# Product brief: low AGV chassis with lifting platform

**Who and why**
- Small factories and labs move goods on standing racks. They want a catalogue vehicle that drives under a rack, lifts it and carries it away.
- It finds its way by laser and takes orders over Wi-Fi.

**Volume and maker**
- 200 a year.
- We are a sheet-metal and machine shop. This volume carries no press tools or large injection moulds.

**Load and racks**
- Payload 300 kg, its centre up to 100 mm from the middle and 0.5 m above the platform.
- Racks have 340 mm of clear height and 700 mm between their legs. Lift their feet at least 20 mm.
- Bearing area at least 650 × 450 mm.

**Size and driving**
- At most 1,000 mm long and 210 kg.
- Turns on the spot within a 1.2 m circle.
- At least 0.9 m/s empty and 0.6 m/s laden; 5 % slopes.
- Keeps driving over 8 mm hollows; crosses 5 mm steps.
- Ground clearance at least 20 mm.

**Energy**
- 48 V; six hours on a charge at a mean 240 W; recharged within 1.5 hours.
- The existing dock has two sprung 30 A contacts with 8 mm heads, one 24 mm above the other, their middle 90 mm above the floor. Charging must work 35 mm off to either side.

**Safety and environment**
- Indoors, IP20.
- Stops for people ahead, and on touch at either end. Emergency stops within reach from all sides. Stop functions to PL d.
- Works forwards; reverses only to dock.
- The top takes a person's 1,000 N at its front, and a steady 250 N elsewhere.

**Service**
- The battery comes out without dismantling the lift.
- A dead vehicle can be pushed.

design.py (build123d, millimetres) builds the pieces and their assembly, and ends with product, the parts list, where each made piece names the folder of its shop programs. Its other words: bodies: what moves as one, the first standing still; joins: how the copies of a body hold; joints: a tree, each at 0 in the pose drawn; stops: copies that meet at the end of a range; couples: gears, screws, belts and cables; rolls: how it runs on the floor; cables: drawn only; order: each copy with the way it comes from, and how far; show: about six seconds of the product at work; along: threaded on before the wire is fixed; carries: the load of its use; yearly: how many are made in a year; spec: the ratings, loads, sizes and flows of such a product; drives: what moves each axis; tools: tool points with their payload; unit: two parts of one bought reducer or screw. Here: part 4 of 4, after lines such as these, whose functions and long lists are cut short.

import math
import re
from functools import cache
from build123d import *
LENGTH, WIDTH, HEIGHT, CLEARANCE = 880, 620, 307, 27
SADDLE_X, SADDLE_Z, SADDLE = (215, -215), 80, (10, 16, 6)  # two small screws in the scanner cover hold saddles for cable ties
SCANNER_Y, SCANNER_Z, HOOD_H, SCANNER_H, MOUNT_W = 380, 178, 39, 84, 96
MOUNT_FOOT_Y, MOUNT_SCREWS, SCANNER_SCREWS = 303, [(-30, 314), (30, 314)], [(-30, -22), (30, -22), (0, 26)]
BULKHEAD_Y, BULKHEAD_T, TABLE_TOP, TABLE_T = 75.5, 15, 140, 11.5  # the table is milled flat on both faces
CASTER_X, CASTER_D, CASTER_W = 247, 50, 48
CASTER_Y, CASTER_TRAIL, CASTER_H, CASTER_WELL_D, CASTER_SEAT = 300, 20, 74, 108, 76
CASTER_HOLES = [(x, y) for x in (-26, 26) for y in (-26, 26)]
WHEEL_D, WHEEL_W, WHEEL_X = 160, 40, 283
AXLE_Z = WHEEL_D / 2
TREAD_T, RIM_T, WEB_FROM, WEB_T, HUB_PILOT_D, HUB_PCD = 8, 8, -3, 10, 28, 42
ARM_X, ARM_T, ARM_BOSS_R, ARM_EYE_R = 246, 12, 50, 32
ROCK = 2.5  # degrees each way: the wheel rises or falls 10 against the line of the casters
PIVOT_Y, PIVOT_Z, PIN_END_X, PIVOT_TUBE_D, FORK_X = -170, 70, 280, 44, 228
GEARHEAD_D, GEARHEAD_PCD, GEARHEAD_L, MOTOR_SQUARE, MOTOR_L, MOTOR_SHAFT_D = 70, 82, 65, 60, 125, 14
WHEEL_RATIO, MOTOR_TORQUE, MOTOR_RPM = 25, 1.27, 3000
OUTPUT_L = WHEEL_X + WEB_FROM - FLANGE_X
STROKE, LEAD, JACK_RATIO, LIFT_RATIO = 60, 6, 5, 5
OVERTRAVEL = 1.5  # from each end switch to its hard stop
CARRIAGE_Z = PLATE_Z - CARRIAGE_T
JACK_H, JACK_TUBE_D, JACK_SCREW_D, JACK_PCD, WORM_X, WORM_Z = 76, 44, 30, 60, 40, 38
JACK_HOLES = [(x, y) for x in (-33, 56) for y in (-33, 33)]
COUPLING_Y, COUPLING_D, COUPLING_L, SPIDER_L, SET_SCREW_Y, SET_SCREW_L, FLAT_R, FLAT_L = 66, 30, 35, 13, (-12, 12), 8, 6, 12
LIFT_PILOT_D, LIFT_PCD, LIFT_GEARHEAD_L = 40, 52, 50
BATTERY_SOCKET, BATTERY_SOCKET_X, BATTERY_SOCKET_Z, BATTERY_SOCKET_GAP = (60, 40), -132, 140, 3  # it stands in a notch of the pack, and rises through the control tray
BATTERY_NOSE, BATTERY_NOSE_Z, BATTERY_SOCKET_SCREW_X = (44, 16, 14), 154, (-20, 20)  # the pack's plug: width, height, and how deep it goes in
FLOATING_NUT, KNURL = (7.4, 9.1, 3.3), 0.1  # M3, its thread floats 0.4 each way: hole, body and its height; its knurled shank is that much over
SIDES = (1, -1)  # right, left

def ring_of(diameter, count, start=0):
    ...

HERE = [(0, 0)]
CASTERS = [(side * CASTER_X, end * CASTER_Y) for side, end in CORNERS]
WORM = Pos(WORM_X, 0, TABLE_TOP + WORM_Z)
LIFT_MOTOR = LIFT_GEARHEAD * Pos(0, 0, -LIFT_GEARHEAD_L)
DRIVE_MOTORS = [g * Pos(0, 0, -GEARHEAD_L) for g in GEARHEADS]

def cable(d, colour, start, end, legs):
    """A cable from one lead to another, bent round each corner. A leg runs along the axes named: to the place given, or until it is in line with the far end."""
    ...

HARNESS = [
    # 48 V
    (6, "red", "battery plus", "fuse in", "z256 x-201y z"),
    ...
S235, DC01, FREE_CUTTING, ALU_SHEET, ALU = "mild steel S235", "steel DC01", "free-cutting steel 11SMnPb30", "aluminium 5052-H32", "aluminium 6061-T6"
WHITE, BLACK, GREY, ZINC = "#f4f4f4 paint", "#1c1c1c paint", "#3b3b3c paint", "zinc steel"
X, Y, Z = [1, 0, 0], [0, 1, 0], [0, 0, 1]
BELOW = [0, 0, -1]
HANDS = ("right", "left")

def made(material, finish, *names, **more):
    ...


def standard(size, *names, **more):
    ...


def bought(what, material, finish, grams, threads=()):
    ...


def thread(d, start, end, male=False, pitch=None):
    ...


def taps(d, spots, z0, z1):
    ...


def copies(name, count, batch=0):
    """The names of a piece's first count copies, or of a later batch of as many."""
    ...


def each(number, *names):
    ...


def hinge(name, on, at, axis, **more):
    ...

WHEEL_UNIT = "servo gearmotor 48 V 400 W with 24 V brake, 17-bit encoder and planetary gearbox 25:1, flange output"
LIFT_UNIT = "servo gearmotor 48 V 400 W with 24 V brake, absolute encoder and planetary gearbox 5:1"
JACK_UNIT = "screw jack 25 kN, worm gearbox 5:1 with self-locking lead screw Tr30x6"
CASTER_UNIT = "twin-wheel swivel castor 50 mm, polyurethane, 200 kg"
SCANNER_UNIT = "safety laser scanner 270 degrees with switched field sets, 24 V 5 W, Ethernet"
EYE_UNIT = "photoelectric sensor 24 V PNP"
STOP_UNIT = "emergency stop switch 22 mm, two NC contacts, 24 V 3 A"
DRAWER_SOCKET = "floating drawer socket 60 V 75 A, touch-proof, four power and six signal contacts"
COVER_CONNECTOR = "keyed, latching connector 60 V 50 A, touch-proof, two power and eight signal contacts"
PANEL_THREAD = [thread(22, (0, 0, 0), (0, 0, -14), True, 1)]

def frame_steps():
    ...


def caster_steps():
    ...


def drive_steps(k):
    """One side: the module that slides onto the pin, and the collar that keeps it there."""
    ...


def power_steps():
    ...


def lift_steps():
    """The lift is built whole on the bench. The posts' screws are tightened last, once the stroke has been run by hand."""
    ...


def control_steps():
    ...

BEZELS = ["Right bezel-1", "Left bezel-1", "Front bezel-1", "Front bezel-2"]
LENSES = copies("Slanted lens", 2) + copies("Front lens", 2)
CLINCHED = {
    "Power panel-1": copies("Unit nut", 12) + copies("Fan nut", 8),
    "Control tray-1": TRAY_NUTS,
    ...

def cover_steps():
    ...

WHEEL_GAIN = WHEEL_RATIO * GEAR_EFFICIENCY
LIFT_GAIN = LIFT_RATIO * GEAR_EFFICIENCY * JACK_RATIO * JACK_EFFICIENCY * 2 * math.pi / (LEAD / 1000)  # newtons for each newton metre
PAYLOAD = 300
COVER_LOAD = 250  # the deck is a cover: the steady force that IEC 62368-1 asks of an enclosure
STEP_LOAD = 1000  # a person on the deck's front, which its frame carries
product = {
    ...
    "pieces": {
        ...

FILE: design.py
        **made("brass C360", "gold", "Contact strip"),
        **made("acrylic", "#0b5c14 plastic", "Slanted lens", "Front lens"),
        **made("FR4", "green plastic", "Lamp board", "IO board"),
        **made(S235, GREY, "Stop lug"),
        "Wheel gearhead": bought(WHEEL_UNIT, "steel", "blackened steel", 1100, taps(5, ring_of(GEARHEAD_PCD, 6), 0, -10)),
        "Wheel bearing": bought(WHEEL_UNIT, "steel", "steel", 110),
        "Wheel output": bought(WHEEL_UNIT, "steel", "steel", 800, taps(6, ring_of(HUB_PCD, 6), OUTPUT_L, OUTPUT_L - 7.5)),
        "Wheel motor": bought(WHEEL_UNIT, "aluminium", "black paint", 1300),
        "Wheel rotor": bought(WHEEL_UNIT, "steel", "steel", 450),
        "Lift gearhead": bought(LIFT_UNIT, "steel", "blackened steel", 650, taps(5, ring_of(LIFT_PCD, 4, 45), 0, -12)),
        "Lift output": bought(LIFT_UNIT, "steel", "steel", 250),
        "Lift motor": bought(LIFT_UNIT, "aluminium", "black paint", 1300),
        "Lift rotor": bought(LIFT_UNIT, "steel", "steel", 450),
        "Jack housing": bought(JACK_UNIT, "cast iron", "#2f5f9f paint", 3600, taps(8, JACK_HOLES, 0, 16)),
        "Jack bearing": bought(JACK_UNIT, "steel", "steel", 120),
        "Jack wheel": bought(JACK_UNIT, "bronze", "bronze", 580),
        "Jack worm": bought(JACK_UNIT, "steel", "steel", 190),
        "Jack spindle": bought(JACK_UNIT, "steel", "steel", 1400, taps(8, ring_of(JACK_PCD, 4, 45), 0, -12)),
        "Coupling": bought("jaw coupling 30 x 35, bores 14, 12.5 N m", "aluminium", "aluminium", 50, [thread(4, (0, -COUPLING_D / 2, y), (0, -MOTOR_SHAFT_D / 2, y)) for y in SET_SCREW_Y]),
        "Caster plate": bought(CASTER_UNIT, "steel", ZINC, 370, taps(8, CASTER_HOLES, 0, -8)),
        "Caster fork": bought(CASTER_UNIT, "steel", ZINC, 280),
        "Caster wheels": bought(CASTER_UNIT, "TPU", "#303030 plastic", 200),
        **{name: bought("flanged wrapped bronze bush 30 x 34 x 26, PTFE lined, ISO 3547", "bronze", "bronze", 48) for name in ("Arm bush", "Guide bush")},
        "Battery": bought("slide-in LiFePO4 battery pack 48 V 30 Ah with BMS protection, thermistor, CAN, a switch input that turns its output off, and a fused 24 V 1 A reserve output that stays on and lets no current back", "steel", "#27407a paint", 16000),
        "Battery socket": bought(DRAWER_SOCKET, "PA6", "black plastic", 140, [thread(4, (x, BATTERY_SOCKET[1] / 2, BATTERY_NOSE_Z - BATTERY_SOCKET_Z), (x, BATTERY_SOCKET[1] / 2 - 10, BATTERY_NOSE_Z - BATTERY_SOCKET_Z)) for x in BATTERY_SOCKET_SCREW_X]),
        "Power pin": bought(DRAWER_SOCKET, "brass", "tin", 5),
        "Cover socket": bought(COVER_CONNECTOR, "PA6", "grey plastic", 50),
        "Cover plug": bought(COVER_CONNECTOR, "PA6", "grey plastic", 45),
        "Servo drive": bought("servo drive 48 V 12 A, 36 A peak, CANopen, with two-channel safe torque off, encoder output and precharge", "aluminium", "black paint", 390),
        "Converter": bought("DC-DC converter 48 V to 24 V 8 A", "aluminium", "aluminium", 520),
        "Distribution block": bought("terminal block 48 V 80 A with three bus bars and branch fuses: drives and chopper 15 A, converter 10 A", "PA6", "grey plastic", 260),
        "Contactor": bought("DC contactor 48 V 100 A with mirror contact, coil 24 V 0.15 A", "PA6", "black plastic", 190),
        "Brake chopper": bought("braking chopper 60 V with resistor 3 ohm 100 W, 1.2 kW for a second, and thermal cut-out", "aluminium", "aluminium", 320),
        "Controller": bought("navigation controller 24 V 12 W with inertial sensor, CAN, RS-485, Ethernet and audio", "aluminium", "#30343a paint", 700),
        "Safety relay": bought("configurable two-channel safety relay 24 V, PL d, with monitor of speed and direction, field set outputs, delayed outputs, contactor feedback and two brake outputs of 1 A", "PA6", "yellow plastic", 300),
        "Radio": bought("Wi-Fi client radio 24 V 5 W", "aluminium", "grey paint", 220),
        "Fuse": bought("fuse 60 A 58 V in a touch-proof 22 mm panel holder with a slotted cap", "PA6", "black plastic", 60, PANEL_THREAD),
        "Sense fuse": bought("fuse terminal for 10 mm2 with ceramic fuse 0.5 A 125 V DC", "PA6", "grey plastic", 25),
        "Isolator": bought("two-pole flush battery isolator switch 60 V 100 A, inputs bridged", "PA6", "red plastic", 190, [thread(45, (0, 0, 0), (0, 0, -16), True, 1.5)]),
        "Isolator nut": bought("panel nut M45x1.5", "PA6", "black plastic", 6, [thread(45, (0, 0, 0), (0, 0, 6), pitch=1.5)]),
        "Brake release switch": bought("key switch 22 mm, two changeover contacts and two positively opening NC, 24 V 3 A", "stainless steel", "stainless steel", 55, PANEL_THREAD),
        "Brake inlet": bought("two-pole touch-proof panel inlet 22 mm, 24 V, with series diode and 1 A fuse", "PA6", "black plastic", 30, PANEL_THREAD),
        "Fan": bought("fan 80 x 25, 24 V 2 W", "PBT", "black plastic", 85),
        "Speaker": bought("speaker 8 ohm 5 W in a closed case", "ABS", "black plastic", 140),
        "Scanner": bought(SCANNER_UNIT, "aluminium", "#4a4d52 paint", 520, taps(5, SCANNER_SCREWS, SCANNER_H, SCANNER_H - 9)),
        "Scanner hood": bought(SCANNER_UNIT, "PC", "#101014 plastic", 90),
        "Photo sensor": bought(EYE_UNIT, "PBT", "#555555 plastic", 18),
        "Sensor lens": bought(EYE_UNIT, "acrylic", "#e01010 plastic", 1),
        "Lift switch": bought("safety inductive proximity sensor 24 V with two OSSD outputs, PL d, range 5 mm", "PBT", "orange plastic", 25),
        "Stop switch": bought(STOP_UNIT, "PA6", "#d8d8d8 plastic", 30, PANEL_THREAD),
        "Stop knob": bought(STOP_UNIT, "PA6", "#e0141e plastic", 8),
        "Power button": bought("latching push button switch 22 mm, 60 V 1 A", "stainless steel", "stainless steel", 40, PANEL_THREAD),
        "Reset button": bought("momentary push button switch 22 mm, 24 V 3 A", "stainless steel", "stainless steel", 40, PANEL_THREAD),
        "Charging socket": bought("two-pole touch-proof panel socket 22 mm with pilot contact, 60 V 35 A", "PA6", "black plastic", 35, PANEL_THREAD),
        "Panel nut": bought("panel nut M22x1", "brass", "nickel", 8, [thread(22, (0, 0, 0), (0, 0, 5), pitch=1)]),
        "Contact edge": bought("safety contact edge switch 19 x 10 with closed ends, 24 V", "rubber EPDM", "#242424 rubber", 90),
        "Antenna": bought("bulkhead stub antenna 2.4 and 5 GHz", "ABS", "black plastic", 12, [thread(6, (0, 0, 0), (0, 0, -10), True)]),
        "Cable lug": bought("ring cable lug M5 for 10 mm2", "copper", "tin", 5),
        "Cable duct": bought("slotted wiring duct 25 x 60", "PVC", "grey plastic", 40),
        "Power clip": bought("rubber-lined P-clip 8", "steel", ZINC, 7),
        "Encoder clip": bought("rubber-lined P-clip 5", "steel", ZINC, 6),
        "Brake clip": bought("rubber-lined P-clip 4", "steel", ZINC, 5),
        "Cable saddle": bought("cable tie saddle with M3 thread", "PA6", "white plastic", 1, taps(3, HERE, 0, -SADDLE[2])),
        "Lap nut": bought("floating self-clinching nut M3", "steel", ZINC, 1.2, taps(3, HERE, -0.9, FLOATING_NUT[2])),
        "Arm shim": bought("shim ring 30 x 42 x 1, DIN 988", "steel", "steel", 5),
        "Edge trim": bought("edge protection strip for 6 mm plate", "rubber EPDM", "black rubber", 7),
        "Contact post": bought("spacer 5.3 x 8 x 6", "brass", "tin", 1.4),
        "Clip spacer": bought("spacer 5.3 x 10 x 38", "aluminium", "aluminium", 6),
        "Battery spacer": bought("spacer 4.3 x 10 x 22", "aluminium", "aluminium", 4),
        "Panel spacer": bought("spacer 5.3 x 10 x 8", "aluminium", "aluminium", 1.2),
        "Board spacer": bought("spacer 3.2 x 6 x 6", "PA6", "white plastic", 0.2),
        "Lamp spacer": bought("spacer 3.2 x 6 x 3", "PA6", "white plastic", 0.1),
        # Cap screws are of class 12.9. Those of wheels, gearheads, pivot, casters and lift, the set screws and the switch nuts take medium threadlocker.
        **standard("ISO2338 8x20", "Dowel"),
        **standard("ISO4026 M4x8", "Set screw"),
        **standard("CLINCH M3", "Board nut", "Waist nut"),
        **standard("CLINCH M4", "Unit nut", "Fan nut", "Deck nut"),
        **standard("CLINCH M5", "Bow nut", "Battery nut"),
        **standard("ISO7089 M3", "Switch washer"),
        **standard("ISO7089 M5", "Scanner shim"),
        **standard("ISO4032 M3", "Switch nut"),
        **standard("ISO4032 M4", "Block nut"),
        **standard("ISO4035 M6", "Antenna nut"),
        **standard("ISO4762 M3x16", "Sensor screw"),
        **standard("ISO4762 M3x25", "Switch screw"),
        **standard("ISO4762 M4x10", "Block screw", finish="blackened steel"),
        **standard("ISO4762 M4x12", "Cover socket screw", "Battery socket screw"),
        **standard("ISO4762 M5x12", "Contact screw", "Bracket screw", "Mount screw", "Scanner screw", "Battery screw"),
        **standard("ISO4762 M5x16", "Panel screw"),
        **standard("ISO4762 M5x20", "Gearhead screw", "Tray screw"),
        **standard("ISO4762 M5x25", "Lift gearhead screw"),
        **standard("ISO4762 M5x45", "Clip screw"),
        **standard("ISO4762 M6x12", "Keeper screw"),
        **standard("ISO4762 M6x16", "Wheel screw"),
        **standard("ISO4762 M6x25", "Table screw", "Post screw"),
        **standard("ISO4762 M6x80", "Motor block screw"),
        **standard("ISO4762 M8x16", "Caster screw", "Bearer screw"),
        **standard("ISO4762 M8x25", "Jack screw"),
        **standard("ISO7380 M3x10", "Lamp screw"),
        **standard("ISO7380 M3x12", "Board screw"),
        **standard("ISO7380 M4x6", "Duct screw"),
        **standard("ISO7380 M4x8", "Unit screw", "Chopper screw"),
        **standard("ISO7380 M4x30", "Fan screw"),
        **standard("ISO7380 M5x8", "Bow screw", finish="blackened steel"),
        **standard("ISO10642 M3x6", "Ledge screw", finish=ZINC),
        **standard("ISO10642 M3x8", "Side screw", "Waist screw", "Saddle screw", finish="blackened steel"),
        **standard("ISO10642 M4x10", "Deck screw"),
        **standard("ISO10642 M4x12", "Edge screw"),
        **standard("ISO10642 M4x30", "Battery tray screw"),
        **standard("ISO10642 M6x20", "Plate screw", finish="blackened steel"),
        **standard("ISO10642 M8x25", "Spindle screw"),
        **standard("ISO10642 M10x25", "Collar screw"),
        **standard("ISO10642 M10x30", "Shaft screw"),
    },
    "bodies": {
        "frame": ["Base plate-1"],
        **{
            f"{hand} arm": each(k + 1, "Swing arm", "Pivot tube", "Caster seat", "Caster plate", "Wheel gearhead", "Wheel motor")
            + copies("Arm bush", 2, k) + copies("Wheel bearing", 2, k) + copies("Gearhead screw", 6, k) + copies("Caster screw", 4, k)
            for k, hand in enumerate(HANDS)
        },
        **{f"{hand} wheel": each(k + 1, "Wheel output", "Wheel hub", "Tread") + copies("Wheel screw", 6, k) for k, hand in enumerate(HANDS)},
        **{f"{hand} rotor": [f"Wheel rotor-{k + 1}"] for k, hand in enumerate(HANDS)},
        "carriage": each(1, "Carriage plate", "Flag", "Jack spindle", "Load plate", "Mat")
        + [copy for name in ("Carriage rib", "Shaft boss", "Guide shaft", "Shaft screw", "Spindle screw", "Plate screw") for copy in copies(name, 4)]
        + copies("Carriage side", 2) + copies("Collar", 6)[2:] + copies("Collar screw", 6)[2:],
        "worm wheel": ["Jack wheel-1"],
        "worm": each(1, "Jack worm", "Coupling", "Lift output") + copies("Set screw", 2),
        "lift rotor": ["Lift rotor-1"],
        **{f"caster swivel {k}": [f"Caster fork-{k}"] for k in range(1, 5)},
        **{f"caster wheel {k}": [f"Caster wheels-{k}"] for k in range(1, 5)},
    },
    "joins": [
        # MIG fillets on the frame, the arms and the carriage. The covers' strips have TIG stitches 15 long at a pitch of 100, listed as whole seams
        *[[copy, "Base plate-1", "weld"] for name in ("Rail", "Bulkhead", "End bar", "Outrigger", "Stop fork", "Stop lug", "Corner post") for copy in copies(name, 2)],
        *[[copy, rail_copy, "weld"] for rail_copy in copies("Rail", 2) for copy in copies("Bulkhead", 2) + copies("End bar", 2) + ["Cross bar-1"]],
        *[[copy, f"Rail-{k + 1}", "weld"] for k in range(2) for copy in each(k + 1, "Outrigger", "Stop fork", "Stop lug", "Caster shelf", "Deck post") + [f"Deck post-{k + 3}"] + copies("Tray lug", 2, k)],
        *[[*each(k, name, "Outrigger"), "weld"] for k in (1, 2) for name in ("Corner post", "Caster shelf", "Side strip")],
        *[[*each(k, *pair), "weld"] for k in (1, 2) for pair in (("Caster shelf", "Corner post"), ("Side strip", "Stop fork"), ("Pivot tube", "Swing arm"), ("Caster seat", "Swing arm"))],
        *[[copy, "Carriage plate-1", "weld"] for copy in copies("Shaft boss", 4) + copies("Carriage side", 2) + copies("Carriage rib", 4) + ["Flag-1"]],
        *[[copy, "Deck beam-1", "weld"] for copy in copies("Deck bearer", 2)],
        *[[copy, "Charging cover-1", "weld"] for copy in ["End strip-1"] + copies("Lap strip", 2) + copies("Sensor bracket", 3)],
        ["End strip-2", "Scanner cover-1", "weld"],
        *[[*each(k, "Guide shaft", "Shaft boss"), "press"] for k in range(1, 5)],
        *[[f"Arm bush-{k + 1}", f"Pivot tube-{k // 2 + 1}", "press"] for k in range(4)],
        *[[f"Guide bush-{k + 1}", f"Guide post-{k // 2 + 1}", "press"] for k in range(8)],
        *[[*each(k, "Dowel", "Bulkhead"), "press"] for k in (1, 2)],
        *[[copy, sheet, "press"] for sheet, nuts in CLINCHED.items() for copy in nuts],  # the sheet flows into each nut's undercut
        *[[*each(k, "Tread", "Wheel hub"), "overmould"] for k in (1, 2)],  # on the knurled and primed rim
        *[[*each(k, "Contact edge", "Edge rail"), "snap"] for k in (1, 2)],
        *[[lens_copy, bezel_copy, "glue"] for lens_copy, bezel_copy in zip(LENSES, BEZELS)],
        ["Mat-1", "Load plate-1", "glue"],
    ],
    "joints": [
        *[hinge(f"{hand} arm", "frame", (side * ARM_X, PIVOT_Y, PIVOT_Z), X, range=[-ROCK, ROCK]) for hand, side in zip(HANDS, SIDES)],
        *[hinge(f"{hand} wheel", f"{hand} arm", (side * WHEEL_X, 0, AXLE_Z), X) for hand, side in zip(HANDS, SIDES)],
        *[hinge(f"{hand} rotor", f"{hand} arm", place.position, X) for hand, place in zip(HANDS, DRIVE_MOTORS)],
        {"name": "lift", "type": "slide", "on": "frame", "moves": "carriage", "at": [0, 0, CARRIAGE_Z], "axis": Z, "range": [-OVERTRAVEL, STROKE + OVERTRAVEL]},  # stop to stop; in use it runs from 0 to STROKE
        hinge("worm wheel", "frame", (0, 0, TABLE_TOP + WORM_Z), Z),
        hinge("worm", "frame", WORM.position, Y),
        hinge("lift rotor", "frame", LIFT_MOTOR.position, Y),
        *[hinge(f"caster swivel {k + 1}", f"{HANDS[k]} arm" if y < 0 else "frame", (x, y, CASTER_H - 12), Z) for k, (x, y) in enumerate(CASTERS)],
        *[hinge(f"caster wheel {k + 1}", f"caster swivel {k + 1}", (x, y + CASTER_TRAIL, CASTER_D / 2), X) for k, (x, y) in enumerate(CASTERS)],
    ],
    "stops": [
        {"joint": "lift", "at": -OVERTRAVEL, "between": ["Shaft boss-1", "Guide bush-2"]},
        {"joint": "lift", "at": STROKE + OVERTRAVEL, "between": ["Collar-3", "Guide bush-1"]},
        *[{"joint": f"{hand} arm", "at": at, "between": each(k + 1, "Swing arm", stop)} for k, hand in enumerate(HANDS) for at, stop in ((-ROCK, "Stop fork"), (ROCK, "Stop lug"))],
    ],
    "couples": [
        *[{"follows": f"{hand} rotor", "drive": f"{hand} wheel", "ratio": WHEEL_RATIO, "between": each(k + 1, "Wheel rotor", "Wheel output"), "unit": True} for k, hand in enumerate(HANDS)],
        {"follows": "worm wheel", "drive": "lift", "ratio": -360 / LEAD, "between": ["Jack wheel-1", "Jack spindle-1"], "unit": True},
        {"follows": "worm", "drive": "worm wheel", "ratio": JACK_RATIO, "between": ["Jack worm-1", "Jack wheel-1"], "unit": True},
        {"follows": "lift rotor", "drive": "worm", "ratio": LIFT_RATIO, "between": ["Lift rotor-1", "Lift output-1"], "unit": True},
    ],
    "rolls": {"along": Y, "wheels": [[f"{hand} wheel", f"Tread-{k + 1}"] for k, hand in enumerate(HANDS)] + [[f"caster wheel {k}", f"Caster wheels-{k}"] for k in range(1, 5)]},
    "drives": [
        # The wheels' drives hold their motors to the rated torque, so that the front stays down.
        *[
            {"joint": f"{hand} wheel", "by": each(k + 1, "Wheel motor", "Wheel rotor"), "rated": round(MOTOR_TORQUE * WHEEL_GAIN), "peak": round(MOTOR_TORQUE * WHEEL_GAIN), "speed": MOTOR_RPM * 6 / WHEEL_RATIO, "brake": True}
            for k, hand in enumerate(HANDS)
        ],
        # The lift's drive limits its motor to twice the rated torque, which coupling and jack bear.
        {"joint": "lift", "by": ["Lift motor-1", "Lift rotor-1"], "rated": round(MOTOR_TORQUE * LIFT_GAIN, -2), "peak": round(2 * MOTOR_TORQUE * LIFT_GAIN, -2), "speed": MOTOR_RPM / 60 / LIFT_RATIO / JACK_RATIO * LEAD, "brake": True},
    ],
    "tools": [{"on": "Mat-1", "at": [0, 0, HEIGHT], "payload_kg": PAYLOAD}],
    "carries": [{"on": ["Mat-1"], "newtons": round(PAYLOAD * 9.81)}],
    # Supply rails
    #   48 V battery rail: the pack, its socket, 60 A fuse, the isolator's first pole, distribution block; 30 A at full power, on 10 mm2.
    #   48 V drive rail: from the block through the drive contactor and back, then to each servo drive on 2 x 1.5 mm2, 10 A, at the lift 20 A for seconds, and to the brake chopper.
    #   48 V charging, 30 A on 10 mm2: the upper strip through the cover's plug and the charge contactor, or the panel socket, to the isolator's second pole; both return to the pack's charge terminals.
    #   48 V dock sense: 10 mm2 from the strips' side of the charge contactor to a 0.5 A fuse, and only then a thin lead, whose plug fits no other socket of the IO board.
    #   On and off: the power button latches the pack's switch input. The isolator, in the left waist, parts pack, loads and both charging inlets.
    #   24 V, 8 A: from the converter to each drive's logic (0.2 A), to the safety relay (1.5 A, with brakes and coil) and to the IO board (1.5 A), which feeds controller and radio.
    #   24 V reserve, 1 A: from the pack to the brake release switch. It stays on when the pack has shut off at its last twentieth.
    #     The brake inlet joins it at the switch: there a portable 24 V battery stands in for a flat or missing pack.
    # Consumers
    #   Each motor and encoder: its servo drive, by the power and the encoder cable.
    #   Each brake (0.3 A) has a lead of its own from the safety relay, which switches both its poles; the wheels' leads pass through the release switch.
    #   Drives (in a chain, terminated at the right one), safety relay and battery: the controller's CAN. IO board: its RS-485. Scanner (with its 24 V) and radio: its Ethernet. Speaker: its audio output.
    #   The voltage on the charging strips: the input of the IO board. Lamps, fan and the charge contactor's coil: its outputs; it closes that only on the dock's voltage.
    # Stop circuit
    #   Each drive's safety cable carries its two channels of safe torque off, and its encoder's signals back to the relay's speed monitor.
    #   Stop buttons and contact edges: the relay at once cuts the brakes' supply and both channels of each drive, and opens the drive contactor.
    #   They latch until reset, which needs the contactor's mirror contact closed, and doesn't need a clear field.
    #   Scanner's field: the drives brake into the pack or the chopper; torque off and brakes follow at rest, or after 0.7 s.
    #   The contactor stays in, and the vehicle goes on by itself 2 s after the way is clear.
    #   Both lift switches are two-channel inputs of the relay, which feeds them and reports them by CAN. It picks the field set by them and by the wheels' measured speeds.
    #     Each is on only at its own end of the stroke, so a dead switch or a broken lead reads as between the two.
    #     Lift down: the empty set. Its field is as wide as the body under 0.3 m/s, to pass between a rack's legs.
    #     Lift up: the laden set, wider than the rack at every speed, with the rack's legs blanked out. Between the switches, or with both on, the wheels have no torque.
    #     Wheels turning against each other: the turning field, round the circle that body or rack sweeps, whose corners are held to 0.3 m/s.
    #   The scanner does not see behind, so the vehicle works forward, and reverses only to dock: the relay trips over 0.02 m/s in reverse.
    #   From that crawl it stops in up to 0.95 (0.8 in 40 ms of reaction, 0.15 of braking), within the 1 that the rear edge has left before the charging block.
    #   The relay holds torque off while the socket's pilot is bridged, the charge contactor is closed or welded, or the release key is turned.
    #   The release key's changeover contacts put the wheels' brakes on the reserve, so that a dead vehicle can be pushed; its two NC contacts open a stop input of the relay, which latches until reset.
    # Cables end at their sockets: their plugs, the ties of the bundles and the ducts' lids are left out
    "cables": [cable(*row) for row in HARNESS],
    "order": [*frame_steps(), *drive_steps(0), *drive_steps(1), *caster_steps(), *power_steps(), *lift_steps(), *control_steps(), *cover_steps()],
    "show": [
        {"move": {"roll": 400}, "seconds": 1.6},
        {"move": {"lift": STROKE}, "seconds": 1.8},
        {"move": {"roll": 800}, "seconds": 1.6},
        {"move": {"lift": 0}, "seconds": 1.6},
    ],
    # Watts are the mean draw over a charge.
    "spec": {"size": [WIDTH, LENGTH, HEIGHT], "grams": 185000, "volts": 48, "watts": 240, "ip": 20, "run_hours": 6, "loads": [{"on": "Deck-1", "newtons": COVER_LOAD}, {"on": "Deck beam-1", "newtons": STEP_LOAD, "way": BELOW}]},
}
